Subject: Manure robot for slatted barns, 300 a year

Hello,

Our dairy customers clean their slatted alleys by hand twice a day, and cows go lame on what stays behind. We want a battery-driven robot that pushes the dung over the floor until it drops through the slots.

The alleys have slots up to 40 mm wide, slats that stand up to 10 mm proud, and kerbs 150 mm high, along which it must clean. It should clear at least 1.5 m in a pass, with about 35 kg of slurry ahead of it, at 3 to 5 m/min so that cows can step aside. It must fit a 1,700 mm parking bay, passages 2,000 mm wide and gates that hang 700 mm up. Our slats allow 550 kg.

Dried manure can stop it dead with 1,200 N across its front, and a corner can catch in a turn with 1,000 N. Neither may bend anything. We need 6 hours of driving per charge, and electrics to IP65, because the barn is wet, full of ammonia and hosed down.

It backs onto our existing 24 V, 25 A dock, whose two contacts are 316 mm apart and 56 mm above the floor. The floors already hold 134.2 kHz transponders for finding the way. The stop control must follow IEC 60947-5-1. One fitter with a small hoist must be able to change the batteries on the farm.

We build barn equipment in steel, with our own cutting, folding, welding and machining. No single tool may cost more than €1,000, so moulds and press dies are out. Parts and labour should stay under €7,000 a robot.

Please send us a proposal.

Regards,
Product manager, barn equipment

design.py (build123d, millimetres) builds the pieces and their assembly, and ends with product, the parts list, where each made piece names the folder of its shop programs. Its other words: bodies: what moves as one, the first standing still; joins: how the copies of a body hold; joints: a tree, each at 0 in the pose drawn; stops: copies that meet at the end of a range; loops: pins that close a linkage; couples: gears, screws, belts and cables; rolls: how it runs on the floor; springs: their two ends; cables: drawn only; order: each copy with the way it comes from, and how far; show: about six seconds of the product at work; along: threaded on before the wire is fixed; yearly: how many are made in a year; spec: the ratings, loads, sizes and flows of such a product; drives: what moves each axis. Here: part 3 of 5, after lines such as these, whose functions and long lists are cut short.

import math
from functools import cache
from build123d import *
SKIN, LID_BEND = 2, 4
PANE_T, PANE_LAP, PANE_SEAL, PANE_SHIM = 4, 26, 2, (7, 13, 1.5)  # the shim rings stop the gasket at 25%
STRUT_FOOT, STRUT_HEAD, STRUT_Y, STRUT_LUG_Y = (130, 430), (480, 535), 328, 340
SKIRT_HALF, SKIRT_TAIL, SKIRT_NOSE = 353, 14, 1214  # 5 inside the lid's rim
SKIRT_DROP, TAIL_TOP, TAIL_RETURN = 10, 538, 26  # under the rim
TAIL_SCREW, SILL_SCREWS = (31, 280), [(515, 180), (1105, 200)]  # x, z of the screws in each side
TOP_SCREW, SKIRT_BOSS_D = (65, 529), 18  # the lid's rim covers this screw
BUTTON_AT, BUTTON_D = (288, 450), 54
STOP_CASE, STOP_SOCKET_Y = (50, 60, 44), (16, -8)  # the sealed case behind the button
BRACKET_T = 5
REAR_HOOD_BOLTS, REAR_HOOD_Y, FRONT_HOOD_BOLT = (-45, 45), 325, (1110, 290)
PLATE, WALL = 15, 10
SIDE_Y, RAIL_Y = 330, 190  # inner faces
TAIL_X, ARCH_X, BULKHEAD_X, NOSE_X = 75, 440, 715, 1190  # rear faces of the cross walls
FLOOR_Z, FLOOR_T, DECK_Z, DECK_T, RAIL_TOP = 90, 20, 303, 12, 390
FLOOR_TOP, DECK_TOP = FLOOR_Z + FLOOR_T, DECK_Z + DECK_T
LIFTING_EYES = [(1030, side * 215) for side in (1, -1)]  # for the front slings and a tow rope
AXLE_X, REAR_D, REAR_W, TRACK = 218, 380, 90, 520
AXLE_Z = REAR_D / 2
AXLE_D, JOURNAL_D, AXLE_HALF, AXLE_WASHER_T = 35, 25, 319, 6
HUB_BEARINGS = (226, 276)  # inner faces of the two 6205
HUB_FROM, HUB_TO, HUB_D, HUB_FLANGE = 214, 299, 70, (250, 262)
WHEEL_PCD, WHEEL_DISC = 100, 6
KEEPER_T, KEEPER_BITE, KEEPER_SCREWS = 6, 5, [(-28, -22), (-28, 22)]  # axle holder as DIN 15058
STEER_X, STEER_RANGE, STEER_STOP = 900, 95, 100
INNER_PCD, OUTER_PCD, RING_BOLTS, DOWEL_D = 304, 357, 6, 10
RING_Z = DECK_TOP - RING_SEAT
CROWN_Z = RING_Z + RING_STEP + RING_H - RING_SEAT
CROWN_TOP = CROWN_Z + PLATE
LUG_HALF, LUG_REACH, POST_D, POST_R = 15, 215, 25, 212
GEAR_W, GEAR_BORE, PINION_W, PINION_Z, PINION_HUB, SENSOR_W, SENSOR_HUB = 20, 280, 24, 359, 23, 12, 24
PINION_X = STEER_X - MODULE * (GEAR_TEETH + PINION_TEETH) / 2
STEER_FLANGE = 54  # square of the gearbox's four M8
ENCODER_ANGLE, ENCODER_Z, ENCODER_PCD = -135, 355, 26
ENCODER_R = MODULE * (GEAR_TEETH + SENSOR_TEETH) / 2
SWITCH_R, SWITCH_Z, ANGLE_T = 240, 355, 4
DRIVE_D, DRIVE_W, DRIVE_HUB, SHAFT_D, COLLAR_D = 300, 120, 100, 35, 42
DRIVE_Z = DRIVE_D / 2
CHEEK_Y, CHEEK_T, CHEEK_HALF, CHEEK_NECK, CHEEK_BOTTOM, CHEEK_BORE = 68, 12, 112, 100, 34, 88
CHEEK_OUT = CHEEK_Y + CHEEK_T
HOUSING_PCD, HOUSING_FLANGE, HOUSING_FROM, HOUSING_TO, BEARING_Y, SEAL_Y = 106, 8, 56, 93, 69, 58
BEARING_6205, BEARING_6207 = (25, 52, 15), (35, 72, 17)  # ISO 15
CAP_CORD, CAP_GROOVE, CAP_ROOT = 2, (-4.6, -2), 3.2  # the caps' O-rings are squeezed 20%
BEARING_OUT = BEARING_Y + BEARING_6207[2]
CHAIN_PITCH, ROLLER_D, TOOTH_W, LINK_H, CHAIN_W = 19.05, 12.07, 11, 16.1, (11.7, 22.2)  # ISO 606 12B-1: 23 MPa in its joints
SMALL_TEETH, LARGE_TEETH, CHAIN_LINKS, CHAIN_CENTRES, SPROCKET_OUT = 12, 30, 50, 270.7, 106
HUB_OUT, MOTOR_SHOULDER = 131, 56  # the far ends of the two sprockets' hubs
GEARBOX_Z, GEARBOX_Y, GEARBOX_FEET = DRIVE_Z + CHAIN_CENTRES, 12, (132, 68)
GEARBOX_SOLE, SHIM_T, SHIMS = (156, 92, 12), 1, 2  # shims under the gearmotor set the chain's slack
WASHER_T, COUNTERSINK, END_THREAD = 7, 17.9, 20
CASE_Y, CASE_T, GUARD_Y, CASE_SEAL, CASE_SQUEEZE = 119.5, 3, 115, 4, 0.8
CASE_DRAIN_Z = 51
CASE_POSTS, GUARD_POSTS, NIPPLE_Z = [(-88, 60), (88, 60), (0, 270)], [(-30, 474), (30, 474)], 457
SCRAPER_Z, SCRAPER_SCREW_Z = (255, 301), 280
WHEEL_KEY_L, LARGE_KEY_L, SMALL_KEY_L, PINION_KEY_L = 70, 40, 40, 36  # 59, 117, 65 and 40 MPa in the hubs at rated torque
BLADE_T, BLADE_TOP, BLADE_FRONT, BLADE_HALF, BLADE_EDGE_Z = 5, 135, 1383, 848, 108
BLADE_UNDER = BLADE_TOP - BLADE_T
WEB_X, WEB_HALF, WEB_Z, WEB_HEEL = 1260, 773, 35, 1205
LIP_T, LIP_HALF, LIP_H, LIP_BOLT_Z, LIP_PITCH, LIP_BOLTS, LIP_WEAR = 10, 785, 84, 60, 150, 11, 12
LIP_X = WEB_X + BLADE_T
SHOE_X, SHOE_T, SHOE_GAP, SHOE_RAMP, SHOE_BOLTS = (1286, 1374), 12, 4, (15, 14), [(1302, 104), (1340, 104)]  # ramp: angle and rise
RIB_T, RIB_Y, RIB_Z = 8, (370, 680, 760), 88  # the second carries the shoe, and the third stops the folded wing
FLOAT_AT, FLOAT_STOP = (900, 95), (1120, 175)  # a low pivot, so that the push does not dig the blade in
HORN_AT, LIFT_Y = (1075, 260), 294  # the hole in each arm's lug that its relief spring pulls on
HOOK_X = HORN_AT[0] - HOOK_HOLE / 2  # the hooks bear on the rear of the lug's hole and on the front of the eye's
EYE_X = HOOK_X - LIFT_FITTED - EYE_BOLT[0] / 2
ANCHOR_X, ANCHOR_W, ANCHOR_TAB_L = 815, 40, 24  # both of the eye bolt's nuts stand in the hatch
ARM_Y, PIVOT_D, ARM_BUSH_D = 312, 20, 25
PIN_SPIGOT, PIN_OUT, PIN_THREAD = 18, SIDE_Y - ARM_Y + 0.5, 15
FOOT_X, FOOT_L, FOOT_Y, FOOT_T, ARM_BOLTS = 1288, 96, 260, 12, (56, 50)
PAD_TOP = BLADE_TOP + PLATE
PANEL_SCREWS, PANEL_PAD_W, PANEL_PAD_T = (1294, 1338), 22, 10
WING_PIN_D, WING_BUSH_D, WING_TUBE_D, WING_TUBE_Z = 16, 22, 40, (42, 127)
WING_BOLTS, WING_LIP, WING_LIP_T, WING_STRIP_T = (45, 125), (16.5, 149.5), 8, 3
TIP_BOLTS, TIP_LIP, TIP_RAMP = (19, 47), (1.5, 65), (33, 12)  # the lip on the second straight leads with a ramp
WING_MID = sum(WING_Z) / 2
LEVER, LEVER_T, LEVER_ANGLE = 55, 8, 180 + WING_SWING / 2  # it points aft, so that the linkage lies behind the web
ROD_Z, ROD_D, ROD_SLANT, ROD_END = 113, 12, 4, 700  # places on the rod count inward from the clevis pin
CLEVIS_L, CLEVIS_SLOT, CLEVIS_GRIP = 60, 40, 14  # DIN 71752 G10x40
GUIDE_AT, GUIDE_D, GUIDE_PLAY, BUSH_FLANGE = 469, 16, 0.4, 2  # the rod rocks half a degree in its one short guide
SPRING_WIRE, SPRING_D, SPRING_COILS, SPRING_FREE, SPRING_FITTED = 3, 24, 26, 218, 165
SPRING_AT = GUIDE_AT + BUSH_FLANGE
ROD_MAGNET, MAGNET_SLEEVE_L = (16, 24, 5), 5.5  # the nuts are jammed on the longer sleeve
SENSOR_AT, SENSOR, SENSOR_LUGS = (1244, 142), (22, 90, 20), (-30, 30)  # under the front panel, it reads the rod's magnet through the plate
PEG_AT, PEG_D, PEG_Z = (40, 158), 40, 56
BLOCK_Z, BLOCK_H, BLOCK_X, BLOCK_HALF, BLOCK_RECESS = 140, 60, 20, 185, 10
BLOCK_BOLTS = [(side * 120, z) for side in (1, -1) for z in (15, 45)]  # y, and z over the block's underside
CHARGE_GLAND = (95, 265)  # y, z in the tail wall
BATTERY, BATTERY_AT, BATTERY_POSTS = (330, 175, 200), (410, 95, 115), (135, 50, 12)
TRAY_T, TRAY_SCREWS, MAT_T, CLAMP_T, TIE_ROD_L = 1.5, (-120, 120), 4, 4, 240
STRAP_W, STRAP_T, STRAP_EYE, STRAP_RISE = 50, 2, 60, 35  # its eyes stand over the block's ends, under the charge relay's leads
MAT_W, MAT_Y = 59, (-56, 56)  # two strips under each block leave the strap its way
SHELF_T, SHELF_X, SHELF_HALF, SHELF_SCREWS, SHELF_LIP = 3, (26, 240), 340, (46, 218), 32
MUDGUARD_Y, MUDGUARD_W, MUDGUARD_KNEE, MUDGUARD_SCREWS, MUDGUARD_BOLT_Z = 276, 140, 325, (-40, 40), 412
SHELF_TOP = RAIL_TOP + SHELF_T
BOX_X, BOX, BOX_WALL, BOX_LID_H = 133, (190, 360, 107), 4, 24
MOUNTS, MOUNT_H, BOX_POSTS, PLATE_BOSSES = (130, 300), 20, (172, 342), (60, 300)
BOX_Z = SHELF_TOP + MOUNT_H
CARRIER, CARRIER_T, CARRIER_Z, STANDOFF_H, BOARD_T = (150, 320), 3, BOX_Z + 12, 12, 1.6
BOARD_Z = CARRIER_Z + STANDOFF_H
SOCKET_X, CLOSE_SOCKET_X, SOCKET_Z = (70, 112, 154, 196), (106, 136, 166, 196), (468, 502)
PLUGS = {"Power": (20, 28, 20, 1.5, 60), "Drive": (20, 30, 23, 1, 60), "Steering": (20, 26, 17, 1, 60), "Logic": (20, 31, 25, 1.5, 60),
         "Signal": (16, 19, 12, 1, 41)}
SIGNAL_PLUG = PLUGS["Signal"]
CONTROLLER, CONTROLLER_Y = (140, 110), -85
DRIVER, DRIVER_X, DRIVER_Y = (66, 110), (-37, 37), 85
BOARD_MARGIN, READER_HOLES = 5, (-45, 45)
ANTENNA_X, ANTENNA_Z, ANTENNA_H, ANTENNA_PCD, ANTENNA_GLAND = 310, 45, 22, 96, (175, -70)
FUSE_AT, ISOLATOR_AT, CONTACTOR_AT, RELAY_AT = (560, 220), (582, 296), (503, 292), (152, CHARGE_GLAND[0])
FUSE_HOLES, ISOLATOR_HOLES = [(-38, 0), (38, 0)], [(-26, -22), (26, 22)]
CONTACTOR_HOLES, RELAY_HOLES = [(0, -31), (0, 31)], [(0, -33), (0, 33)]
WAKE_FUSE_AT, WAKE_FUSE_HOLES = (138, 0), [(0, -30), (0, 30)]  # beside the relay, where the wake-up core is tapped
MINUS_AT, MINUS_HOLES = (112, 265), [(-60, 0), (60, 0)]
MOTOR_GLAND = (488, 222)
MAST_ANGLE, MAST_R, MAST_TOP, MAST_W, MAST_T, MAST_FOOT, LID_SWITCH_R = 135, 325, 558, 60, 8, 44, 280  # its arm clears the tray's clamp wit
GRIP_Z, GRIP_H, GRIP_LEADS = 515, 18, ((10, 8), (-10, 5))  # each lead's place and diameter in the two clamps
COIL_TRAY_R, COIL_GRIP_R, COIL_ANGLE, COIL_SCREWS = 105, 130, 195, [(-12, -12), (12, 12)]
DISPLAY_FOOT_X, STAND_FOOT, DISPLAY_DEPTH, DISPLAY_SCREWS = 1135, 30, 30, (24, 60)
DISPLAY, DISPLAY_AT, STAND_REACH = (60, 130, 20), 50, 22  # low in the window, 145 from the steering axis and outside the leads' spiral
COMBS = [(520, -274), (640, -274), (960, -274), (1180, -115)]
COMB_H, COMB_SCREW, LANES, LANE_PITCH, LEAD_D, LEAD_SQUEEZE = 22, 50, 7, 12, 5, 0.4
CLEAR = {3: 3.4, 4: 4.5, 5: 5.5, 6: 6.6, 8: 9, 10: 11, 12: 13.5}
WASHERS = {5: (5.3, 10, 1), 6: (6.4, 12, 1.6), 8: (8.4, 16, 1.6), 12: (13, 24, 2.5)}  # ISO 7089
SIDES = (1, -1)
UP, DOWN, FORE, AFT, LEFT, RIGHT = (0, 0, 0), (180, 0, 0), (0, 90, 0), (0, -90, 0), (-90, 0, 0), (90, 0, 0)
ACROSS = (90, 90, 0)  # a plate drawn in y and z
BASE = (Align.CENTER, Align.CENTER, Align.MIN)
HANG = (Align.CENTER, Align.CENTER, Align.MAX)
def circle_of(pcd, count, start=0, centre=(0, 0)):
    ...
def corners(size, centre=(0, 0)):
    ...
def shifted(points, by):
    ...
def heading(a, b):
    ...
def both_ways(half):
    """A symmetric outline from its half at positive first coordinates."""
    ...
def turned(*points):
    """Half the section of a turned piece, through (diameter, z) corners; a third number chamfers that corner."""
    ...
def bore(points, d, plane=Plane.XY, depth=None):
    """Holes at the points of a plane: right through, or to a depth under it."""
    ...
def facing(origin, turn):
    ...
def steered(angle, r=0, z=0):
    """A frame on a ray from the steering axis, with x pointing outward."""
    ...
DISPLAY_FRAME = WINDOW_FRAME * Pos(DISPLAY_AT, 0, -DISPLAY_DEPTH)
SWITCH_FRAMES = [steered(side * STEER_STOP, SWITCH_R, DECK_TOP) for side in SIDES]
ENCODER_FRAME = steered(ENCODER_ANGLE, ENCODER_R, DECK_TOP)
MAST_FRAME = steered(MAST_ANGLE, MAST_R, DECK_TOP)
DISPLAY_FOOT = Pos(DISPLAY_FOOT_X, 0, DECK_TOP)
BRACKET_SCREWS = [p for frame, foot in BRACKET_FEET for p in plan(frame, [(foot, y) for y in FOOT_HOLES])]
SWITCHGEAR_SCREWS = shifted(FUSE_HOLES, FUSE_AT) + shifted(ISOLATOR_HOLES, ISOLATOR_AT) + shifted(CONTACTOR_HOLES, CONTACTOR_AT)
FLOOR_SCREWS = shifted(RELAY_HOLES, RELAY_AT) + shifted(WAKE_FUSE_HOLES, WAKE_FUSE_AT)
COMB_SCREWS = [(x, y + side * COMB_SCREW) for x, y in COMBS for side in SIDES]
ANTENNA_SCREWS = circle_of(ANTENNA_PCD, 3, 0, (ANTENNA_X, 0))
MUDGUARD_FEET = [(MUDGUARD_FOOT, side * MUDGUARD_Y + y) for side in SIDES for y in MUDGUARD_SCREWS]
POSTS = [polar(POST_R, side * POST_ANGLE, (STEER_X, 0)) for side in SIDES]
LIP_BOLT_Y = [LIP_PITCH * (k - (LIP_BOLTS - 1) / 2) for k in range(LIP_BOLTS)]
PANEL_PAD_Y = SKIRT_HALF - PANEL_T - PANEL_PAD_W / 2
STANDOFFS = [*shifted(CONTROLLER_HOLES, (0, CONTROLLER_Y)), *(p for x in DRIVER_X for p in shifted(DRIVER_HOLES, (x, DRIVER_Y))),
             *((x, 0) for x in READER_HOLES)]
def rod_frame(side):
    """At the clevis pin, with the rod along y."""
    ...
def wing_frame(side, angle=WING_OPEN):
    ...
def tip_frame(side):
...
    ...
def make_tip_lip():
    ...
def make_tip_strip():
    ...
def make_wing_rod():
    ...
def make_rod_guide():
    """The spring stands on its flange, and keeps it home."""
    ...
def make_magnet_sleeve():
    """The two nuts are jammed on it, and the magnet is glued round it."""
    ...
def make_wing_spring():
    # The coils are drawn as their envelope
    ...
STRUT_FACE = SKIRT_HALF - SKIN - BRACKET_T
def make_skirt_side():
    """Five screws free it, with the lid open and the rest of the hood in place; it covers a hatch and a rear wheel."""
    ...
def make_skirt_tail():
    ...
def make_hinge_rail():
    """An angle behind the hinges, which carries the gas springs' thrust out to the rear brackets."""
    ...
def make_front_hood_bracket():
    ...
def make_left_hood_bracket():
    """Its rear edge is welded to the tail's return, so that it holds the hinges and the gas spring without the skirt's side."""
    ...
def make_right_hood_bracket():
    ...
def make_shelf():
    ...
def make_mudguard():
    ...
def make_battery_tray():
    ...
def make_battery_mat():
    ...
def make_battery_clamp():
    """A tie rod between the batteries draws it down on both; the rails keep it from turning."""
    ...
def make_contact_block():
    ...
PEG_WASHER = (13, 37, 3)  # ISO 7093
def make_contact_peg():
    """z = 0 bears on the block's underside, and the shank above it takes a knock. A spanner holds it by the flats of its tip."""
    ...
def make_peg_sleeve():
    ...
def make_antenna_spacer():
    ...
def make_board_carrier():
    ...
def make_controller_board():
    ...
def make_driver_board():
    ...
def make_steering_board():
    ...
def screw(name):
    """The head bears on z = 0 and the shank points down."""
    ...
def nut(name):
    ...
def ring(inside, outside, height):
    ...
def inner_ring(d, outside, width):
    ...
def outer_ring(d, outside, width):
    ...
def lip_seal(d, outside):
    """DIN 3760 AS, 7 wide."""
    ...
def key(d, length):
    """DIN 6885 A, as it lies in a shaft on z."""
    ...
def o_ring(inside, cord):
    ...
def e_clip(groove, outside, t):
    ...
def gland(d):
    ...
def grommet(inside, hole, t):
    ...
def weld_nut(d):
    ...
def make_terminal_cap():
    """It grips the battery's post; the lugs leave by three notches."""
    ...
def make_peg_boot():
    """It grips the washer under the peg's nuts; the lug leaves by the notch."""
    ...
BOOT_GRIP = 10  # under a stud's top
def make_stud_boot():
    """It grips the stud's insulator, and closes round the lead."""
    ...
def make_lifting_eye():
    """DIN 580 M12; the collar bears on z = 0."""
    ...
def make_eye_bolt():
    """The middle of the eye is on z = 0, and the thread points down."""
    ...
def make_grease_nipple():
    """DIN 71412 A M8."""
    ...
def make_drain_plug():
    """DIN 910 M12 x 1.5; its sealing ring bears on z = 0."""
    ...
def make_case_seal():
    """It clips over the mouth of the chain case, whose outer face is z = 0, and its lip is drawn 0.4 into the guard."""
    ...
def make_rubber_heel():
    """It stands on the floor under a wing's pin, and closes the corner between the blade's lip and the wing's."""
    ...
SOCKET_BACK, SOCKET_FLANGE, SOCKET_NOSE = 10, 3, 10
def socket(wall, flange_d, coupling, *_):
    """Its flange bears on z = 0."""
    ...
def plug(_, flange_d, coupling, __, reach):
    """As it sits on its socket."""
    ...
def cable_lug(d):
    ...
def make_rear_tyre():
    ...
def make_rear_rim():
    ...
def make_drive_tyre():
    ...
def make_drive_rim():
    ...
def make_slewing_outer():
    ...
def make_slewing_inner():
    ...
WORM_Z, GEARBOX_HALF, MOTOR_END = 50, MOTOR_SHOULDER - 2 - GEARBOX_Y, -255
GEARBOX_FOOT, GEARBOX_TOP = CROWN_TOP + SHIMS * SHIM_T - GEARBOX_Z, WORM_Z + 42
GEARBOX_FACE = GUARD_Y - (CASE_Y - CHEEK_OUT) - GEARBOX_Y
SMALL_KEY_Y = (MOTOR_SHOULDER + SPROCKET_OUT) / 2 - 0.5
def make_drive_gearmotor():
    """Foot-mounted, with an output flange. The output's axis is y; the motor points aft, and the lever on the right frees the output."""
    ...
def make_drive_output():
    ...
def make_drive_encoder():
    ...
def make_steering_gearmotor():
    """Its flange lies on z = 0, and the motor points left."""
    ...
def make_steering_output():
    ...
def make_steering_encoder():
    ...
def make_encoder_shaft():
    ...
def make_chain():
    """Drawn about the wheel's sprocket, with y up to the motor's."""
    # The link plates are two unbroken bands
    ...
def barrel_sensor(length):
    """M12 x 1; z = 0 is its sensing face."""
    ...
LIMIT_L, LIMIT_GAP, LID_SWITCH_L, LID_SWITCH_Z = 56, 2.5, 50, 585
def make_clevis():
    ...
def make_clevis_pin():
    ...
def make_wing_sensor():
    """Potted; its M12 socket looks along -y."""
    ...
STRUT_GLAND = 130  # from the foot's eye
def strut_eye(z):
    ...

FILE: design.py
def make_strut_tube():
    end = STRUT_SHUT - 16
    with BuildPart() as tube:
        revolve(turned((8.1, STRUT_GLAND - 12), (18, STRUT_GLAND - 12, 1), (18, end, 3), (8, end), (8, STRUT_SHUT - 5), (0, STRUT_SHUT - 5), (0, end - 12),
                       (15, end - 12), (15, STRUT_GLAND), (8.1, STRUT_GLAND)), Axis.Z)
        strut_eye(STRUT_SHUT)
    return tube.part


def make_edge_trim():
    with BuildPart() as trim:
        extrude(Plane.YZ * both_ways([(2.5, SKIRT_DROP, 2.4), (2.5, -8), (SKIN / 2 - 0.2, -8), (SKIN / 2, 0)]), amount=385, both=True)
    return trim.part


def make_stop_button():
    with BuildPart() as head:
        revolve(turned((0, -16), (22, -16), (22, 0), (38, 0), (38, 12), (BUTTON_D, 14), (BUTTON_D, 28, 3), (0, 30)), Axis.Z)
        with Locations((0, 0, 31)):
            Box(10, 2.5, 6, align=HANG, mode=Mode.SUBTRACT)  # the key that releases it
    return head.part


def make_stop_contact():
    """Sealed to the skirt round the button's stem; the stop loop comes in by one M12 socket and goes on by the other."""
    with BuildPart() as block:
        with BuildSketch():
            RectangleRounded(*STOP_CASE[:2], 6)
        extrude(amount=STOP_CASE[2])
        with Locations(*((0, y, STOP_CASE[2]) for y in STOP_SOCKET_Y)):
            Cylinder(SIGNAL_PLUG[2] / 2, SOCKET_FLANGE + SOCKET_NOSE, align=BASE)
        bore([(0, 0)], 22, Plane.XY.offset(16), 16)
    return block.part


def make_battery():
    length, width, height = BATTERY
    along, across, post = BATTERY_POSTS
    with BuildPart() as case:
        with BuildSketch():
            RectangleRounded(length, width, 6)
        extrude(amount=height)
        with Locations(*((side * along, across, height) for side in SIDES)):
            Cylinder(10, post, align=BASE)
        with Locations(*((x, -30, height) for x in (-120, -85, -50, 50, 85, 120))):
            Cylinder(11, 3, align=BASE)
        bore([(side * along, across) for side in SIDES], 8, Plane.XY.offset(height + post), 14)
    return case.part


def make_lifting_strap():
    """z = 0 bears on the block's underside. The sewn eyes at its two ends are drawn shut."""
    inside, top = BATTERY[0] / 2, BATTERY[2] + STRAP_RISE
    outside, eye = inside + STRAP_T, inside + 2 * STRAP_T
    with BuildPart() as strap:
        extrude(Plane.XZ * both_ways([(inside, 0), (inside, top), (eye, top), (eye, top - STRAP_EYE), (outside, top - STRAP_EYE), (outside, -STRAP_T)]),
                amount=STRAP_W / 2, both=True)
    return strap.part


def switchgear(foot, holes, body, studs):
    """A flanged case with its terminal studs, given as (x, y, top)."""
    with BuildPart() as case:
        with BuildSketch():
            RectangleRounded(*foot, 4)
        extrude(amount=5)
        Box(*body, align=BASE)
        for x, y, top in studs:
            with Locations((x, y, 0)):
                Cylinder(6, top - 5, align=BASE)
                Cylinder(3, top, align=BASE)
        bore(holes, CLEAR[6])
    return case.part


FUSE_STUDS, WAKE_FUSE_STUDS = [(-20, 0, 32), (20, 0, 32)], [(0, 12, 32), (0, -12, 32)]
ISOLATOR_STUDS = [(26, -22, 30), (-26, 22, 30), (27, 0, 30), (-27, 0, 30)]  # battery side, switched side, and the auxiliary contact's two
CONTACTOR_STUDS = [(-10, 12, 70), (-10, -12, 70), (16, 9, 66), (16, -9, 66)]
RELAY_STUDS = [(-14, 0, 62), (14, 0, 62), (0, 15, 58), (0, -15, 58)]  # peg side, battery side, and the coil's two
MINUS_STUDS = [(28 * k - 42, 0, 22) for k in range(4)]


def make_main_fuse():
    return switchgear((92, 28), FUSE_HOLES, (56, 24, 22), FUSE_STUDS)


def make_wake_fuse():
    return switchgear((28, 76), WAKE_FUSE_HOLES, (24, 42, 22), WAKE_FUSE_STUDS)


def make_isolator():
    with BuildPart() as switch:
        add(switchgear((68, 60), ISOLATOR_HOLES, (34, 34, 40), ISOLATOR_STUDS))
        with Locations((0, 0, 40)):
            Cylinder(16, 6, align=BASE)
            Box(40, 9, 22, align=BASE)
    return switch.part


def make_contactor():
    return switchgear((50, 76), CONTACTOR_HOLES, (48, 44, 56), CONTACTOR_STUDS)


def make_charge_relay():
    return switchgear((46, 80), RELAY_HOLES, (44, 46, 48), RELAY_STUDS)


def make_minus_bar():
    return switchgear((136, 26), MINUS_HOLES, (104, 22, 12), MINUS_STUDS)


def make_rubber_mount():
    with BuildPart() as mount:
        revolve(turned((0, -12), (6, -12, 0.5), (6, 0), (25, 0), (25, 2), (22, MOUNT_H / 2), (25, MOUNT_H - 2), (25, MOUNT_H), (6, MOUNT_H),
                       (6, MOUNT_H + 8, 0.5), (0, MOUNT_H + 8)), Axis.Z)
    return mount.part


# Each lead's socket on the control box: side, x and z. The two of the kind Power are on the same rail, and may be swapped.
SIGNAL_SOCKETS = {**{name: (1, x, SOCKET_Z[1]) for name, x in zip(("stop loop", "coil", "wake", "charge relay"), CLOSE_SOCKET_X)},
                  **{name: (-1, x, SOCKET_Z[0]) for name, x in zip(("left wing", "antenna", "steering encoder", "drive encoder"), SOCKET_X)},
                  **{name: (-1, x, SOCKET_Z[1]) for name, x in zip(("right wing", "display", "right limit", "left limit"), SOCKET_X)}}
SOCKETS = {"Power": {"steering supply": (1, SOCKET_X[0], SOCKET_Z[0]), "drive supply": (1, SOCKET_X[2], SOCKET_Z[0])},
           "Drive": {"drive motor": (1, SOCKET_X[3], SOCKET_Z[0])}, "Steering": {"steering motor": (1, SOCKET_X[1], SOCKET_Z[0])},
           "Logic": {"supply": (1, SOCKET_X[0], SOCKET_Z[1])}, "Signal": SIGNAL_SOCKETS}
LEADS = {name: (*place, PLUGS[kind]) for kind, places in SOCKETS.items() for name, place in places.items()}
SOCKET_HOLES = [(side, x, z, size[0]) for side, x, z, size in LEADS.values()]


def box_shell(height):
    with BuildPart() as shell:
        with BuildSketch():
            RectangleRounded(*BOX[:2], 8)
        extrude(amount=height)
        with BuildSketch(Plane.XY.offset(BOX_WALL)):
            RectangleRounded(BOX[0] - 2 * BOX_WALL, BOX[1] - 2 * BOX_WALL, 4)
            with Locations(*corners(BOX_POSTS)):
                Circle(7, mode=Mode.SUBTRACT)
        extrude(amount=height, mode=Mode.SUBTRACT)
    return shell.part


def make_control_box():
    with BuildPart() as box:
        add(box_shell(BOX[2]))
        with Locations(*corners(PLATE_BOSSES)):
            Cylinder(6, CARRIER_Z - BOX_Z, align=BASE)
        with Locations(*corners(MOUNTS)):
            Cylinder(8, CARRIER_Z - BOX_Z - 1, align=BASE)
        bore(corners(PLATE_BOSSES), 4, Plane.XY.offset(CARRIER_Z - BOX_Z), 8)
        bore(corners(MOUNTS), 6, facing((0, 0, 0), DOWN), 9)
        bore(corners(BOX_POSTS), 4, Plane.XY.offset(BOX[2]), 14)
        for side, x, z, d in SOCKET_HOLES:
            bore([(0, 0)], d, Plane((x - BOX_X, side * BOX[1] / 2, z - BOX_Z), z_dir=(0, side, 0)), BOX_WALL)
    return box.part


def make_box_lid():
    with BuildPart() as lid:
        add(box_shell(BOX_LID_H))
        bore(corners(BOX_POSTS), CLEAR[4])
    return lid.part


READER_H = 16


def make_tag_reader():
    with BuildPart() as module:
        Box(102, 32, BOARD_T, align=BASE)
        Box(76, 32, READER_H, align=BASE)
        bore([(x, 0) for x in READER_HOLES], CLEAR[3])
    return module.part


def make_tag_antenna():
    with BuildPart() as coil:
        revolve(turned((0, 0), (120, 0, 5), (120, ANTENNA_H), (0, ANTENNA_H)), Axis.Z)
        bore(circle_of(ANTENNA_PCD, 3), CLEAR[6])
    return coil.part


def make_display():
    with BuildPart() as case:
        with BuildSketch():
            RectangleRounded(*DISPLAY[:2], 8)
        extrude(amount=DISPLAY[2])
        with Locations((0, 0, DISPLAY[2])):
            Box(DISPLAY[0] - 20, DISPLAY[1] - 24, 1, align=HANG, mode=Mode.SUBTRACT)
        bore(corners(DISPLAY_SCREWS), 4, facing((0, 0, 0), DOWN), 8)
    return case.part


# Places

def outward(side, x, y, z):
    """On one side of the robot, with the piece's z pointing away from the middle."""
    return Location((x, side * y, z), LEFT if side > 0 else RIGHT)


def inward(side, x, y, z):
    return outward(side, x, y, z) * Rot(DOWN)


def upright(side, inner, t, x=0, z=0):
    """A plate drawn in x and z, with its inner face so far to one side."""
    return Location((x, inner + t if side > 0 else -inner, z), RIGHT)


def level(points, z, turn=UP):
    return [Location((x, y, z), turn) for x, y in points]


def turned_over(side, z):
    return Location((0, 0, z), UP if side > 0 else DOWN)


def strut_frame(side):
    return Location((STRUT_FOOT[0], side * STRUT_Y, STRUT_FOOT[1]), (0, 90 - heading(STRUT_FOOT, STRUT_HEAD), 0))


def on_rod(side, at, facing_way=outward):
    """So far inward from the clevis pin, with the piece's z along the rod."""
    return rod_frame(side) * facing_way(side, 0, -at, 0)


def on_box(kind):
    return [outward(side, x, BOX[1] / 2, z) for side, x, z in SOCKETS[kind].values()]


WHEEL_SHAFT, MOTOR_SHAFT = outward(1, STEER_X, 0, DRIVE_Z), outward(1, STEER_X, 0, GEARBOX_Z) * Rot(0, 0, 180 / SMALL_TEETH)
PINION_SHAFT, ENCODER_SHAFT = Pos(PINION_X, 0, PINION_Z), steered(ENCODER_ANGLE, ENCODER_R, ENCODER_Z)

LID_SWITCH_AT = steered(MAST_ANGLE, LID_SWITCH_R)
POST_Z = BATTERY_AT[2] + BATTERY[2] + BATTERY_POSTS[2]
TERMINALS = corners((2 * BATTERY_POSTS[0], 2 * (BATTERY_AT[1] + BATTERY_POSTS[1])), (BATTERY_AT[0], 0))  # link left, link right, plus, minus
LUGS = [Location((*TERMINALS[k], POST_Z + z), (0, 0, turn)) for k, z, turn in ((0, 0, -90), (1, 0, 90), (2, 0, 0), (3, 0, 90), (3, 2, 180))]
PEG_TOPS = [Location((PEG_AT[0], side * PEG_AT[1], BLOCK_Z + BLOCK_H), (0, 0, -90 * side)) for side in SIDES]
PEG_LUGS = [top * Pos(0, 0, PEG_WASHER[2] + 6) for top in PEG_TOPS]  # between two nuts, so that no contact force passes through the acetal
SWITCHGEAR = {"Main fuse": (FUSE_AT, FUSE_STUDS, DECK_TOP), "Isolator": (ISOLATOR_AT, ISOLATOR_STUDS, DECK_TOP),
              "Contactor": (CONTACTOR_AT, CONTACTOR_STUDS, DECK_TOP), "Charge relay": (RELAY_AT, RELAY_STUDS, FLOOR_TOP),
              "Wake fuse": (WAKE_FUSE_AT, WAKE_FUSE_STUDS, FLOOR_TOP), "Minus bar": (MINUS_AT, MINUS_STUDS, SHELF_TOP)}
STUDS = {name: [(at[0] + x, at[1] + y, floor + z) for x, y, z in studs] for name, (at, studs, floor) in SWITCHGEAR.items()}
ALL_STUDS = [top for tops in STUDS.values() for top in tops]
BLOCK_SEATS = [Location((BLOCK_X + BLOCK_RECESS, y, BLOCK_Z + z), AFT) for y, z in BLOCK_BOLTS]
STRUT_PINS = [(side, *pin) for pin in (STRUT_FOOT, STRUT_HEAD) for side in SIDES]
MAST_GRIP = MAST_FRAME * Location((MAST_T, 0, GRIP_Z - DECK_TOP), FORE)
PIN_ENDS = [inward(side, x, SIDE_Y - PIN_OUT, z) for side in SIDES for x, z in (FLOAT_AT, FLOAT_STOP)]
CLAMP_Z = BATTERY_AT[2] + BATTERY[2]
PANE_Z = -SKIN - PANE_SHIM[2] - PANE_T
NUT_Y = HUB_BEARINGS[1] + BEARING_6205[2]
COIL_Z = GEARBOX_Z + GEARBOX_TOP + SKIN
COIL_GRIP = steered(COIL_ANGLE, COIL_GRIP_R, COIL_Z)
NIPPLE_SEAT = outward(1, STEER_X, GUARD_Y + SKIN, NIPPLE_Z)
DRAIN_SEAT = outward(1, STEER_X, CASE_Y + CASE_T, CASE_DRAIN_Z)
STOP_FRAME = Location((SKIRT_TAIL + SKIN, *BUTTON_AT), FORE)
STOP_SOCKETS = [STOP_FRAME * Pos(0, y, STOP_CASE[2]) for y in STOP_SOCKET_Y]
SPRING_END = SPRING_AT + SPRING_FITTED
ROD_NUTS = (SPRING_END + WASHERS[12][2], SPRING_END + WASHERS[12][2] + 6 + MAGNET_SLEEVE_L)
SHOE_Y = RIB_Y[1] - SHOE_T
SENSOR_FRAMES = [Location((SENSOR_AT[0], side * SENSOR_AT[1], BLADE_TOP), (0, 0, 90 - 90 * side)) for side in SIDES]
SENSOR_SOCKETS = [frame * Location((0, -SENSOR[1] / 2, SENSOR[2] / 2), RIGHT) for frame in SENSOR_FRAMES]
WING_STRIP_Y = -WING_LIP_T - WING_STRIP_T

SCREWS = {"Keeper screw": "ISO4017 M8x20", "Wheel bolt": "ISO4017 M10x20", "Ring bolt": "ISO4762 M10x35", "Gear bolt": "ISO4762 M10x55",
          "Gearbox screw": "ISO4762 M8x30", "Housing screw": "ISO4017 M8x20", "End screw": "ISO10642 M8x25", "Case screw": "ISO7380 M6x50",
          "Scraper screw": "ISO4017 M6x16", "Post screw": "ISO4762 M10x60", "Deck screw": "ISO4762 M6x12", "Mast screw": "ISO4762 M6x20",
          "Pin screw": "ISO10642 M8x20", "Comb screw": "ISO4762 M6x35", "Encoder screw": "ISO7045 M3x8", "Set screw": "ISO4026 M4x10",
          "Shelf screw": "ISO4762 M8x16", "Board screw": "ISO7045 M3x6", "Carrier screw": "ISO7045 M4x10", "Box screw": "ISO4762 M4x35",
          "Display screw": "ISO7045 M4x12", "Antenna screw": "ISO4762 M6x60", "Block screw": "ISO4762 M8x60", "Tray screw": "ISO7380 M6x12",
          "Terminal bolt": "ISO4017 M8x12", "Lip bolt": "ISO4017 M8x35", "Shoe bolt": "ISO4017 M8x35", "Wing screw": "ISO4017 M8x20",
          "Arm bolt": "ISO4017 M12x25", "Panel screw": "ISO4762 M8x16", "Sensor screw": "ISO4762 M5x25", "Hinge screw": "ISO7380 M5x10",
          "Lid screw": "ISO7380 M6x16", "Hood screw": "ISO4762 M8x16", "Mudguard screw": "ISO7380 M6x16", "Side screw": "ISO7380 M6x12"}
NUTS = {"Axle nut": "ISO7040 M16", "Shelf nut": "ISO7040 M6", "Peg nut": "ISO7040 M12", "Lip nut": "ISO7040 M8", "Shoe nut": "ISO7040 M8",
        "Window nut": "ISO7040 M5", "Switch nut": "ISO4035 M12x1", "Preload nut": "ISO4035 M12", "Clevis nut": "ISO4035 M10", "Tie rod lock nut": "ISO4035 M8",
        "Clamp nut": "ISO7040 M8", "Peg lock nut": "ISO4035 M12", "Eye nut": "ISO4035 M10"}


def fastener(name):
    return screw(SCREWS[name]) if name in SCREWS else nut(NUTS[name])


if __name__ == "__main__":
    assembly = Compound(children=[
        Pos(0, 0, FLOOR_Z) * make_floor_plate(),  # Floor plate-1
        *[upright(s, RAIL_Y, PLATE) for s in SIDES] * make_rear_rail(),  # Rear rail
        Location((TAIL_X, 0, 0), ACROSS) * make_tail_wall(),  # Tail wall-1
        *[Location((ARCH_X + PLATE / 2, 0, 0), (0, 0, 90 - 90 * s)) * Location((-PLATE / 2, 0, 0), ACROSS) for s in SIDES] * make_arch_wall(),  # Arch wall
        Location((BULKHEAD_X, 0, 0), ACROSS) * make_bulkhead(),  # Bulkhead-1
        *[upright(s, SIDE_Y, WALL) for s in SIDES] * make_side_plate(),  # Side plate
        Location((NOSE_X, 0, 0), ACROSS) * make_nose_wall(),  # Nose wall-1
        Pos(0, 0, DECK_Z) * make_deck(),  # Deck-1
        *level(LIFTING_EYES, DECK_TOP) * make_lifting_eye(),  # Lifting eye
        *level([(ANCHOR_X, s * LIFT_Y) for s in SIDES], 0, ACROSS) * make_spring_anchor(),  # Spring anchor
        *[outward(s, x, SIDE_Y + WALL, z) for s in SIDES for x, z in SILL_SCREWS] * make_skirt_boss(),  # Skirt boss

        outward(1, AXLE_X, 0, AXLE_Z) * make_rear_axle(),  # Rear axle-1
        *[upright(s, RAIL_Y - KEEPER_T, KEEPER_T, AXLE_X, AXLE_Z) for s in SIDES] * make_axle_keeper(),  # Axle keeper
        *[inward(s, AXLE_X + x, RAIL_Y - KEEPER_T, AXLE_Z + z) for s in SIDES for x, z in KEEPER_SCREWS] * fastener("Keeper screw"),  # Keeper screw
        *[outward(s, AXLE_X, HUB_FROM, AXLE_Z) for s in SIDES] * make_rear_hub(),  # Rear hub
        *[outward(s, AXLE_X, y, AXLE_Z) for s in SIDES for y in HUB_BEARINGS] * inner_ring(*BEARING_6205),  # Hub bearing inner
        *[outward(s, AXLE_X, y, AXLE_Z) for s in SIDES for y in HUB_BEARINGS] * outer_ring(*BEARING_6205),  # Hub bearing outer
        *[outward(s, AXLE_X, HUB_BEARINGS[0] + BEARING_6205[2], AXLE_Z) for s in SIDES] * make_hub_spacer(),  # Hub spacer
        *[outward(s, AXLE_X, HUB_FROM + 1, AXLE_Z) for s in SIDES] * lip_seal(AXLE_D, BEARING_6205[1]),  # Hub seal
        *[outward(s, AXLE_X, NUT_Y, AXLE_Z) for s in SIDES] * make_axle_washer(),  # Axle washer
        *[outward(s, AXLE_X, NUT_Y + AXLE_WASHER_T, AXLE_Z) for s in SIDES] * fastener("Axle nut"),  # Axle nut
        *[outward(s, AXLE_X, HUB_TO, AXLE_Z) for s in SIDES] * make_hub_cap(),  # Hub cap
        *[outward(s, AXLE_X, HUB_TO + sum(CAP_GROOVE) / 2, AXLE_Z) for s in SIDES] * o_ring(BEARING_6205[1] - CAP_ROOT, CAP_CORD),  # Hub cap ring
        *[outward(s, AXLE_X, TRACK / 2, AXLE_Z) for s in SIDES] * make_rear_rim(),  # Rear rim
        *[outward(s, AXLE_X, TRACK / 2, AXLE_Z) for s in SIDES] * make_rear_tyre(),  # Rear tyre
        *[outward(s, x, HUB_FLANGE[1] + WHEEL_DISC, z) for s in SIDES for x, z in circle_of(WHEEL_PCD, 4, 45, (AXLE_X, AXLE_Z))] * fastener("Wheel bolt"),  # Wheel bolt

        Pos(STEER_X, 0, RING_Z) * make_slewing_outer(),  # Slewing outer-1
        Pos(STEER_X, 0, RING_Z) * make_slewing_inner(),  # Slewing inner-1
        *level(circle_of(OUTER_PCD, RING_BOLTS, 30, (STEER_X, 0)), DECK_Z, DOWN) * fastener("Ring bolt"),  # Ring bolt
        Pos(STEER_X, 0, CROWN_Z) * make_fork_crown(),  # Fork crown-1
        *[upright(s, CHEEK_Y, CHEEK_T, STEER_X) for s in SIDES] * make_fork_cheek(),  # Fork cheek
        Pos(STEER_X, 0, CROWN_TOP) * make_steering_gear(),  # Steering gear-1
        *level(circle_of(INNER_PCD, 2, 90, (STEER_X, 0)), CROWN_Z + 3) * ring(DOWEL_D - 4, DOWEL_D, 30),  # Gear dowel
        *level(circle_of(INNER_PCD, RING_BOLTS, 0, (STEER_X, 0)), CROWN_TOP + GEAR_W) * fastener("Gear bolt"),  # Gear bolt
        *[Location((STEER_X + s * GEARBOX_FEET[0] / 2, GEARBOX_Y, CROWN_TOP + k * SHIM_T), (0, 0, 90 - 90 * s)) for k in range(SHIMS)
          for s in SIDES] * make_chain_shim(),  # Chain shim
        Pos(STEER_X, GEARBOX_Y, GEARBOX_Z) * make_drive_gearmotor(),  # Drive gearmotor-1
        MOTOR_SHAFT * make_drive_output(),  # Drive output-1
        Location((STEER_X + MOTOR_END, GEARBOX_Y, GEARBOX_Z + WORM_Z), AFT) * make_drive_encoder(),  # Drive encoder-1
        *(level(corners(GEARBOX_FEET, (STEER_X, GEARBOX_Y)), GEARBOX_Z + GEARBOX_FOOT + GEARBOX_SOLE[2])
          + level(corners((STEER_FLANGE, STEER_FLANGE), (PINION_X, 0)), DECK_TOP)) * fastener("Gearbox screw"),  # Gearbox screw
        WHEEL_SHAFT * make_drive_rim(),  # Drive rim-1
        WHEEL_SHAFT * make_drive_tyre(),  # Drive tyre-1
        WHEEL_SHAFT * make_drive_shaft(),  # Drive shaft-1
        WHEEL_SHAFT * key(SHAFT_D, WHEEL_KEY_L),  # Wheel key-1
        outward(1, STEER_X, DRIVE_HUB / 2, DRIVE_Z) * make_shaft_sleeve(),  # Shaft sleeve-1
        *[outward(s, STEER_X, CHEEK_OUT, DRIVE_Z) for s in SIDES] * make_bearing_housing(),  # Bearing housing
        *[outward(s, STEER_X, BEARING_Y, DRIVE_Z) for s in SIDES] * inner_ring(*BEARING_6207),  # Shaft bearing inner
        *[outward(s, STEER_X, BEARING_Y, DRIVE_Z) for s in SIDES] * outer_ring(*BEARING_6207),  # Shaft bearing outer
        *[outward(s, STEER_X, SEAL_Y, DRIVE_Z) for s in SIDES] * lip_seal(COLLAR_D, 62),  # Shaft seal
        *[outward(s, x, CHEEK_OUT + HOUSING_FLANGE, z) for s in SIDES
          for x, z in circle_of(HOUSING_PCD, 4, 45, (STEER_X, DRIVE_Z))] * fastener("Housing screw"),  # Housing screw
        outward(-1, STEER_X, HOUSING_TO, DRIVE_Z) * make_bearing_cap(),  # Bearing cap-1
        outward(-1, STEER_X, HOUSING_TO + sum(CAP_GROOVE) / 2, DRIVE_Z) * o_ring(BEARING_6207[1] - CAP_ROOT, CAP_CORD),  # Bearing cap ring-1
        outward(1, STEER_X, LARGE_KEY_Y, DRIVE_Z) * key(SHAFT_D, LARGE_KEY_L),  # Sprocket key-1
        outward(1, STEER_X, SPROCKET_OUT, DRIVE_Z) * make_wheel_sprocket(),  # Wheel sprocket-1
        MOTOR_SHAFT * Pos(0, 0, SMALL_KEY_Y) * key(25, SMALL_KEY_L),  # Motor key-1
        MOTOR_SHAFT * Pos(0, 0, SPROCKET_OUT) * make_motor_sprocket(),  # Motor sprocket-1
        *[outward(1, STEER_X, HUB_OUT, DRIVE_Z), outward(-1, STEER_X, BEARING_OUT, DRIVE_Z)] * make_shaft_washer(),  # Shaft washer
        *[outward(1, STEER_X, SPROCKET_OUT, GEARBOX_Z), PINION_SHAFT * Pos(0, 0, PINION_W), *PIN_ENDS] * make_end_washer(),  # End washer
        *[shaft * Pos(0, 0, end + WASHER_T)
          for shaft, end in ((WHEEL_SHAFT, HUB_OUT), (WHEEL_SHAFT * Rot(DOWN), BEARING_OUT), (MOTOR_SHAFT, SPROCKET_OUT),
                             (PINION_SHAFT, PINION_W))] * fastener("End screw"),  # End screw
        Location((STEER_X, SPROCKET_OUT - TOOTH_W / 2, DRIVE_Z), RIGHT) * make_chain(),  # Chain-1
        upright(1, CHEEK_OUT, CASE_SEAL, STEER_X) * make_case_gasket(),  # Case gasket-1
        *[outward(1, STEER_X + x, y, z) for posts, y in ((CASE_POSTS, CHEEK_OUT), (GUARD_POSTS, GEARBOX_Y + GEARBOX_FACE))
          for x, z in posts] * make_case_spacer(),  # Case spacer
        upright(1, CASE_Y, CASE_T, STEER_X) * make_chain_case(),  # Chain case-1
        *[upright(1, RIM_Y, CASE_Y - RIM_Y, STEER_X), upright(1, RIM_Y, 0, STEER_X) * Rot(0, 180, 0)] * make_case_rim(),  # Case rim
        outward(1, STEER_X, CASE_Y + CASE_T, DRIVE_Z) * make_case_dome(),  # Case dome-1
        DRAIN_SEAT * weld_nut(12),  # Drain nut-1
        DRAIN_SEAT * Pos(0, 0, 9.6) * make_drain_plug(),  # Drain plug-1
        upright(1, CASE_Y, CASE_T, STEER_X) * make_case_seal(),  # Case seal-1
        upright(1, GUARD_Y, SKIN, STEER_X) * make_chain_guard(),  # Chain guard-1
        NIPPLE_SEAT * weld_nut(8),  # Nipple nut-1
        NIPPLE_SEAT * Pos(0, 0, 6.4) * make_grease_nipple(),  # Grease nipple-1
        *[outward(1, STEER_X + x, y, z) for posts, y in ((CASE_POSTS, CASE_Y + CASE_T), (GUARD_POSTS, GUARD_Y + SKIN))
          for x, z in posts] * fastener("Case screw"),  # Case screw
        Pos(STEER_X, 0, COIL_Z - SKIN) * make_coil_tray(),  # Coil tray-1
        Location((STEER_X - CHEEK_HALF - BRACKET_T, 0, 0), ACROSS) * make_tyre_scraper(),  # Tyre scraper-1
        *level([(STEER_X - CHEEK_HALF - BRACKET_T, s * (CHEEK_Y + CHEEK_T / 2)) for s in SIDES], SCRAPER_SCREW_Z, AFT) * fastener("Scraper screw"),  # Scraper screw

        Pos(PINION_X, 0, DECK_Z) * make_steering_gearmotor(),  # Steering gearmotor-1
        PINION_SHAFT * make_steering_output(),  # Steering output-1
        PINION_SHAFT * key(20, PINION_KEY_L),  # Pinion key-1
        PINION_SHAFT * make_steering_pinion(),  # Steering pinion-1
        ENCODER_FRAME * make_encoder_bracket(),  # Encoder bracket-1
        ENCODER_SHAFT * make_steering_encoder(),  # Steering encoder-1
        ENCODER_SHAFT * make_encoder_shaft(),  # Encoder shaft-1
        *[ENCODER_SHAFT * place for place in level(circle_of(ENCODER_PCD, 3, 60), ANGLE_T)] * fastener("Encoder screw"),  # Encoder screw
        ENCODER_SHAFT * Pos(0, 0, 14) * make_encoder_pinion(),  # Encoder pinion-1
        ENCODER_SHAFT * Location((12.5, 0, 32), FORE) * fastener("Set screw"),  # Set screw-1
        *level(POSTS, DECK_TOP) * make_stop_post(),  # Stop post
        *level(POSTS, CROWN_TOP) * fastener("Post screw"),  # Post screw
        *SWITCH_FRAMES * make_switch_bracket(),  # Switch bracket
        *[steered(s * STEER_STOP, LUG_REACH + LIMIT_GAP, SWITCH_Z) * Rot(FORE) for s in SIDES] * barrel_sensor(LIMIT_L),  # Limit switch
        *([steered(s * STEER_STOP, SWITCH_R + x, SWITCH_Z) * Rot(turn) for s in SIDES for x, turn in ((0, AFT), (ANGLE_T, FORE))]
          + [LID_SWITCH_AT * Location((0, 0, z), turn) for z, turn in ((MAST_TOP - MAST_T, DOWN), (MAST_TOP, UP))]) * fastener("Switch nut"),  # Switch nut
        MAST_FRAME * make_cable_mast(),  # Cable mast-1
        Pos(STEER_X, 0, MAST_TOP - MAST_T) * grommet(22, 28, MAST_T),  # Mast grommet-1
        *[MAST_FRAME * Location((MAST_T, 0, GRIP_Z - DECK_TOP + PLATE / 2), DOWN) * Rot(0, 0, -90),
          COIL_GRIP * Location((0, PLATE / 2, 0), RIGHT)] * make_mast_clamp(),  # Mast clamp
        *level(BRACKET_SCREWS[8:], DECK_TOP + MAST_T) * fastener("Mast screw"),  # Mast screw
        LID_SWITCH_AT * Location((0, 0, LID_SWITCH_Z), DOWN) * barrel_sensor(LID_SWITCH_L),  # Lid switch-1
        DISPLAY_FOOT * make_display_stand(),  # Display stand-1
        DISPLAY_FRAME * make_display(),  # Display-1
        *[DISPLAY_FRAME * place for place in level(corners(DISPLAY_SCREWS), -BRACKET_T, DOWN)] * fastener("Display screw"),  # Display screw
        Pos(*FUSE_AT, DECK_TOP) * make_main_fuse(),  # Main fuse-1
        Pos(*ISOLATOR_AT, DECK_TOP) * make_isolator(),  # Isolator-1
        Pos(*CONTACTOR_AT, DECK_TOP) * make_contactor(),  # Contactor-1
        Pos(*RELAY_AT, FLOOR_TOP) * make_charge_relay(),  # Charge relay-1
        Pos(*WAKE_FUSE_AT, FLOOR_TOP) * make_wake_fuse(),  # Wake fuse-1
        Pos(*MINUS_AT, SHELF_TOP) * make_minus_bar(),  # Minus bar-1
        *[Pos(x, y, z - BOOT_GRIP) for x, y, z in ALL_STUDS] * make_stud_boot(),  # Stud boot
        *(level(BRACKET_SCREWS[:6], DECK_TOP + ANGLE_T) + level(BRACKET_SCREWS[6:8] + SWITCHGEAR_SCREWS, DECK_TOP + BRACKET_T)
          + level(FLOOR_SCREWS, FLOOR_TOP + BRACKET_T)) * fastener("Deck screw"),  # Deck screw
        *level([(x - PLATE / 2, y) for x, y in COMBS], DECK_TOP, ACROSS) * make_cable_comb(),  # Cable comb
        *(level(COMB_SCREWS, DECK_TOP + COMB_H) + [MAST_GRIP * Pos(0, 0, GRIP_H)] + level(ANTENNA_SCREWS, ANTENNA_Z, DOWN)
          + [COIL_GRIP * Pos(0, 0, GRIP_H)]) * ring(*WASHERS[6]),  # Small washer
        *(level(COMB_SCREWS, DECK_TOP + COMB_H + WASHERS[6][2])
          + [grip * Pos(0, 0, GRIP_H + WASHERS[6][2]) for grip in (MAST_GRIP, COIL_GRIP)]) * fastener("Comb screw"),  # Comb screw

        Pos(0, 0, BLOCK_Z) * make_contact_block(),  # Contact block-1
        *BLOCK_SEATS * ring(*WASHERS[8]),  # Block washer
        *[seat * Pos(0, 0, WASHERS[8][2]) for seat in BLOCK_SEATS] * fastener("Block screw"),  # Block screw
        *level([(PEG_AT[0], s * PEG_AT[1]) for s in SIDES], BLOCK_Z) * make_contact_peg(),  # Contact peg
        *level([(PEG_AT[0], s * PEG_AT[1]) for s in SIDES], BLOCK_Z) * make_peg_sleeve(),  # Peg sleeve
        *PEG_TOPS * ring(*PEG_WASHER),  # Peg washer
        *[top * Pos(0, 0, PEG_WASHER[2]) for top in PEG_TOPS] * fastener("Peg lock nut"),  # Peg lock nut
        *PEG_LUGS * cable_lug(12),  # Peg lug
        *[lug * Pos(0, 0, 2) for lug in PEG_LUGS] * ring(13, 23, 2),  # Contact washer
        *[lug * Pos(0, 0, 4) for lug in PEG_LUGS] * fastener("Peg nut"),  # Peg nut
        *PEG_TOPS * make_peg_boot(),  # Peg boot
        Pos(ANTENNA_X, 0, ANTENNA_Z) * make_tag_antenna(),  # Tag antenna-1
        *level(ANTENNA_SCREWS, ANTENNA_Z + ANTENNA_H) * make_antenna_spacer(),  # Antenna spacer
        *level(ANTENNA_SCREWS, ANTENNA_Z - WASHERS[6][2], DOWN) * fastener("Antenna screw"),  # Antenna screw
        Pos(BATTERY_AT[0], 0, FLOOR_TOP) * make_battery_tray(),  # Battery tray-1
        *(level([(BATTERY_AT[0] + x, 0) for x in TRAY_SCREWS], FLOOR_TOP + TRAY_T)
          + level(shifted(COIL_SCREWS, (STEER_X, 0)), COIL_Z)) * fastener("Tray screw"),  # Tray screw
        *level([(BATTERY_AT[0], s * BATTERY_AT[1] + y) for s in SIDES for y in MAT_Y], FLOOR_TOP + TRAY_T) * make_battery_mat(),  # Battery mat
        *level([(BATTERY_AT[0], s * BATTERY_AT[1]) for s in SIDES], BATTERY_AT[2]) * make_lifting_strap(),  # Lifting strap
        *[Location((BATTERY_AT[0], s * BATTERY_AT[1], BATTERY_AT[2]), (0, 0, 90 - 90 * s)) for s in SIDES] * make_battery(),  # Battery
        Pos(BATTERY_AT[0], 0, FLOOR_Z + 4) * ring(0, 8, TIE_ROD_L),  # Tie rod-1
        Pos(BATTERY_AT[0], 0, FLOOR_TOP + TRAY_T) * fastener("Tie rod lock nut"),  # Tie rod lock nut-1
        Pos(BATTERY_AT[0], 0, CLAMP_Z) * make_battery_clamp(),  # Battery clamp-1
        Pos(BATTERY_AT[0], 0, CLAMP_Z + CLAMP_T) * fastener("Clamp nut"),  # Clamp nut-1
        *LUGS * cable_lug(8),  # Battery lug
        *(level(TERMINALS[:3], POST_Z + 2) + level(TERMINALS[3:], POST_Z + 4)) * fastener("Terminal bolt"),  # Terminal bolt
        *[Location((*post, CLAMP_Z), (0, 0, turn)) for post, turn in zip(TERMINALS, (180, 0, 180, 0))] * make_terminal_cap(),  # Terminal cap
        Pos(0, 0, RAIL_TOP) * make_shelf(),  # Shelf-1
        *[Pos(x, s * (RAIL_Y + PLATE / 2), SHELF_TOP) for x in SHELF_SCREWS for s in SIDES] * fastener("Shelf screw"),  # Shelf screw
        *level(corners(MOUNTS, (BOX_X, 0)), SHELF_TOP) * make_rubber_mount(),  # Rubber mount
        *level([(0, s * MUDGUARD_Y) for s in SIDES], 0) * make_mudguard(),  # Mudguard
        *(level(MUDGUARD_FEET, DECK_TOP + SKIN)
          + level([(SHELF_X[1] + SKIN, y) for _, y in MUDGUARD_FEET], MUDGUARD_BOLT_Z, FORE)
          + level(shifted(MINUS_HOLES, MINUS_AT), SHELF_TOP + BRACKET_T)) * fastener("Mudguard screw"),  # Mudguard screw
        *(level(corners(MOUNTS, (BOX_X, 0)), RAIL_TOP, DOWN)
          + level([(SHELF_X[1] - SHELF_T, y) for _, y in MUDGUARD_FEET], MUDGUARD_BOLT_Z, AFT)
          + level(shifted(MINUS_HOLES, MINUS_AT), RAIL_TOP, DOWN) + [COIL_GRIP * Location((0, 0, -SKIN), DOWN)]) * fastener("Shelf nut"),  # Shelf nut
        Pos(BOX_X, 0, BOX_Z) * make_control_box(),  # Control box-1
        Location((BOX_X, 0, BOX_Z + BOX[2] + BOX_LID_H), DOWN) * make_box_lid(),  # Box lid-1
        *level(corners(BOX_POSTS, (BOX_X, 0)), BOX_Z + BOX[2] + BOX_LID_H) * fastener("Box screw"),  # Box screw
        *on_box("Power") * socket(*PLUGS["Power"]),  # Power socket
        *on_box("Power") * plug(*PLUGS["Power"]),  # Power plug
        *on_box("Drive") * socket(*PLUGS["Drive"]),  # Drive socket
        *on_box("Drive") * plug(*PLUGS["Drive"]),  # Drive plug
        *on_box("Steering") * socket(*PLUGS["Steering"]),  # Steering socket
        *on_box("Steering") * plug(*PLUGS["Steering"]),  # Steering plug
        *on_box("Logic") * socket(*PLUGS["Logic"]),  # Logic socket
        *on_box("Logic") * plug(*PLUGS["Logic"]),  # Logic plug
        *on_box("Signal") * socket(*SIGNAL_PLUG),  # Signal socket
        *(on_box("Signal") + SENSOR_SOCKETS + STOP_SOCKETS) * plug(*SIGNAL_PLUG),  # Signal plug
        *(level([(TAIL_X + PLATE, s * CHARGE_GLAND[0]) for s in SIDES], CHARGE_GLAND[1], FORE) + level([MOTOR_GLAND], DECK_TOP)) * gland(16),  # Power gland
        Pos(*ANTENNA_GLAND, FLOOR_TOP) * gland(12),  # Signal gland-1
        Pos(BOX_X, 0, CARRIER_Z) * make_board_carrier(),  # Board carrier-1
        *level(corners(PLATE_BOSSES, (BOX_X, 0)), CARRIER_Z + CARRIER_T) * fastener("Carrier screw"),  # Carrier screw
        *level(shifted(STANDOFFS, (BOX_X, 0)), CARRIER_Z) * ring(3, 4.2, STANDOFF_H),  # Standoff
        Pos(BOX_X, CONTROLLER_Y, BOARD_Z) * make_controller_board(),  # Controller board-1
        Pos(BOX_X + DRIVER_X[0], DRIVER_Y, BOARD_Z) * make_steering_board(),  # Steering board-1
        Pos(BOX_X + DRIVER_X[1], DRIVER_Y, BOARD_Z) * make_driver_board(),  # Driver board-1
        Pos(BOX_X, 0, BOARD_Z) * make_tag_reader(),  # Tag reader-1
        *level(shifted(STANDOFFS, (BOX_X, 0)), BOARD_Z + BOARD_T) * fastener("Board screw"),  # Board screw

        *[upright(s, ARM_Y, PLATE) for s in SIDES] * make_blade_arm(),  # Blade arm
        *[Location((FOOT_X, s * FOOT_Y, PAD_TOP), (0, 0, 90 - 90 * s)) for s in SIDES] * make_arm_foot(),  # Arm foot

        *[outward(s, FLOAT_AT[0], ARM_Y + PLATE, FLOAT_AT[1]) for s in SIDES] * make_arm_bush(),  # Arm bush
        *[end * Pos(0, 0, -PIN_OUT) for end in PIN_ENDS] * make_pivot_pin(),  # Pivot pin
        *[end * Pos(0, 0, WASHER_T) for end in PIN_ENDS] * fastener("Pin screw"),  # Pin screw
        *[Pos(HORN_AT[0], s * LIFT_Y) * turned_over(s, HORN_AT[1]) for s in SIDES] * make_arm_lug(),  # Arm lug
        *level([(HOOK_X, s * LIFT_Y) for s in SIDES], HORN_AT[1], AFT) * make_relief_spring(),  # Relief spring
        *level([(EYE_X, s * LIFT_Y) for s in SIDES], HORN_AT[1], FORE) * make_eye_bolt(),  # Eye bolt
        *[Location((x, s * LIFT_Y, HORN_AT[1]), turn) for s in SIDES for x, turn in ((ANCHOR_X + WALL, FORE), (ANCHOR_X, AFT))] * fastener("Eye nut"),  # Eye nut
        Pos(0, 0, 0) * make_blade_top(),  # Blade top-1
        Pos(0, 0, 0) * make_blade_web(),  # Blade web-1
        *[upright(s, y, RIB_T) for s in SIDES for y in RIB_Y] * make_blade_rib(),  # Blade rib
        *[rod_frame(s) * upright(s, -GUIDE_AT, RIB_T) for s in SIDES] * make_guide_lug(),  # Guide lug
        *level([(FOOT_X, s * FOOT_Y) for s in SIDES], BLADE_TOP) * make_arm_pad(),  # Arm pad
        *level([p for s in SIDES for p in corners(ARM_BOLTS, (FOOT_X, s * FOOT_Y))], PAD_TOP + FOOT_T) * fastener("Arm bolt"),  # Arm bolt
        *level([wing_stop(s) for s in SIDES], BLADE_TOP - 2) * make_wing_stop(),  # Wing stop
        Location((LIP_X, 0, 0), ACROSS) * make_blade_lip(),  # Blade lip-1
        Location((LIP_X + LIP_T, 0, LIP_BOLT_Z), ACROSS) * make_blade_strip(),  # Blade strip-1
        *level([(LIP_X + LIP_T + BLADE_T, y) for y in LIP_BOLT_Y], LIP_BOLT_Z, FORE) * fastener("Lip bolt"),  # Lip bolt
        *level([(WEB_X, y) for y in LIP_BOLT_Y], LIP_BOLT_Z, AFT) * fastener("Lip nut"),  # Lip nut
        *[upright(s, SHOE_Y, SHOE_T) for s in SIDES] * make_wear_shoe(),  # Wear shoe
        *[inward(s, x, SHOE_Y, z) for s in SIDES for x, z in SHOE_BOLTS] * fastener("Shoe bolt"),  # Shoe bolt
        *[outward(s, x, RIB_Y[1] + RIB_T, z) for s in SIDES for x, z in SHOE_BOLTS] * fastener("Shoe nut"),  # Shoe nut
        PANEL_FRAME.location * make_front_panel(),  # Front panel-1
        *level([(sum(PANEL_SCREWS) / 2, s * PANEL_PAD_Y) for s in SIDES], BLADE_TOP) * make_panel_pad(),  # Panel pad
        *level([(x, s * PANEL_PAD_Y) for s in SIDES for x in PANEL_SCREWS], BLADE_UNDER, DOWN) * fastener("Panel screw"),  # Panel screw

        *[wing_frame(s) * turned_over(s, WING_MID) for s in SIDES] * make_wing_plate(),  # Wing plate
        *[wing_frame(s) * Pos(0, 0, WING_TUBE_Z[0]) for s in SIDES] * make_wing_tube(),  # Wing tube
        *[wing_frame(s, LEVER_ANGLE) * turned_over(s, ROD_Z) for s in SIDES] * make_wing_lever(),  # Wing lever
        *[wing_frame(s) * Location((0, 0, z), turn) for s in SIDES for z, turn in zip(WING_TUBE_Z, (DOWN, UP))] * make_wing_bush(),  # Wing bush
        *[wing_frame(s, 0) * Pos(0, 0, WEB_Z + BLADE_T) for s in SIDES] * make_wing_pin(),  # Wing pin
        *[wing_frame(s, 0) for s in SIDES] * make_rubber_heel(),  # Rubber heel
        *[wing_frame(s) * upright(s, WING_TUBE_D / 2 - WING_LIP_T, WING_LIP_T) for s in SIDES] * make_wing_lip(),  # Wing lip
        *[wing_frame(s) * upright(s, WING_TUBE_D / 2 + WING_STRIP_Y, WING_STRIP_T, 0, WING_MID) for s in SIDES] * make_wing_strip(),  # Wing strip
        *[tip_frame(s) * upright(s, -WING_LIP_T, WING_LIP_T) for s in SIDES] * make_tip_lip(),  # Tip lip
        *[tip_frame(s) * upright(s, WING_STRIP_Y, WING_STRIP_T, 0, WING_MID) for s in SIDES] * make_tip_strip(),  # Tip strip
        *[frame * inward(s, x, y + WING_STRIP_Y, WING_MID) for s in SIDES
          for frame, y, bolts in ((wing_frame(s), WING_TUBE_D / 2, WING_BOLTS), (tip_frame(s), 0, TIP_BOLTS)) for x in bolts] * fastener("Wing screw"),  # Wing screw
        *[on_rod(s, GUIDE_AT, inward) for s in SIDES] * make_rod_guide(),  # Rod guide
        *[on_rod(s, ROD_END) for s in SIDES] * make_wing_rod(),  # Wing rod
        *[on_rod(s, SPRING_AT, inward) for s in SIDES] * make_wing_spring(),  # Wing spring
        *[on_rod(s, SPRING_END, inward) for s in SIDES] * ring(*WASHERS[12]),  # Spring washer
        *[on_rod(s, at, inward) for s in SIDES for at in ROD_NUTS] * fastener("Preload nut"),  # Preload nut
        *[on_rod(s, ROD_NUTS[1]) for s in SIDES] * make_magnet_sleeve(),  # Magnet sleeve
        *[on_rod(s, ROD_NUTS[1]) for s in SIDES] * ring(*ROD_MAGNET),  # Rod magnet
        *[on_rod(s, CLEVIS_L, inward) for s in SIDES] * fastener("Clevis nut"),  # Clevis nut
        *[on_rod(s, CLEVIS_L) for s in SIDES] * make_clevis(),  # Clevis
        *[rod_frame(s) * Pos(0, 0, -10) for s in SIDES] * make_clevis_pin(),  # Clevis pin
        *[rod_frame(s) * Pos(0, 0, 10.15) for s in SIDES] * e_clip(8, 16, 1),  # Clevis clip
        *SENSOR_FRAMES * make_wing_sensor(),  # Wing sensor
        *[frame * Pos(0, y, SENSOR[2]) for frame in SENSOR_FRAMES for y in SENSOR_LUGS] * fastener("Sensor screw"),  # Sensor screw

        Pos(0, 0, 0) * make_skirt_tail(),  # Skirt tail-1
        Pos(0, 0, 0) * make_hinge_rail(),  # Hinge rail-1
        *[upright(s, SKIRT_HALF - SKIN, SKIN) for s in SIDES] * make_skirt_side(),  # Skirt side
        *[Location((FRONT_HOOD_BOLT[0], s * (SKIRT_HALF - SKIN), DECK_TOP), (0, 0, 90 - 90 * s)) for s in SIDES] * make_front_hood_bracket(),  # Front hood bracket
        Pos(STRUT_FOOT[0], SKIRT_HALF - SKIN, SHELF_TOP) * make_left_hood_bracket(),  # Left hood bracket-1
        Pos(STRUT_FOOT[0], SKIN - SKIRT_HALF, SHELF_TOP) * make_right_hood_bracket(),  # Right hood bracket-1
        *[inward(s, x, y, z) for s in SIDES for (x, z), y in ((TOP_SCREW, STRUT_FACE), (TAIL_SCREW, SKIRT_HALF - 2 * SKIN))] * weld_nut(6),  # Side nut
        *[outward(s, x, SKIRT_HALF, z) for s in SIDES for x, z in (TOP_SCREW, TAIL_SCREW, *SILL_SCREWS)] * fastener("Side screw"),  # Side screw
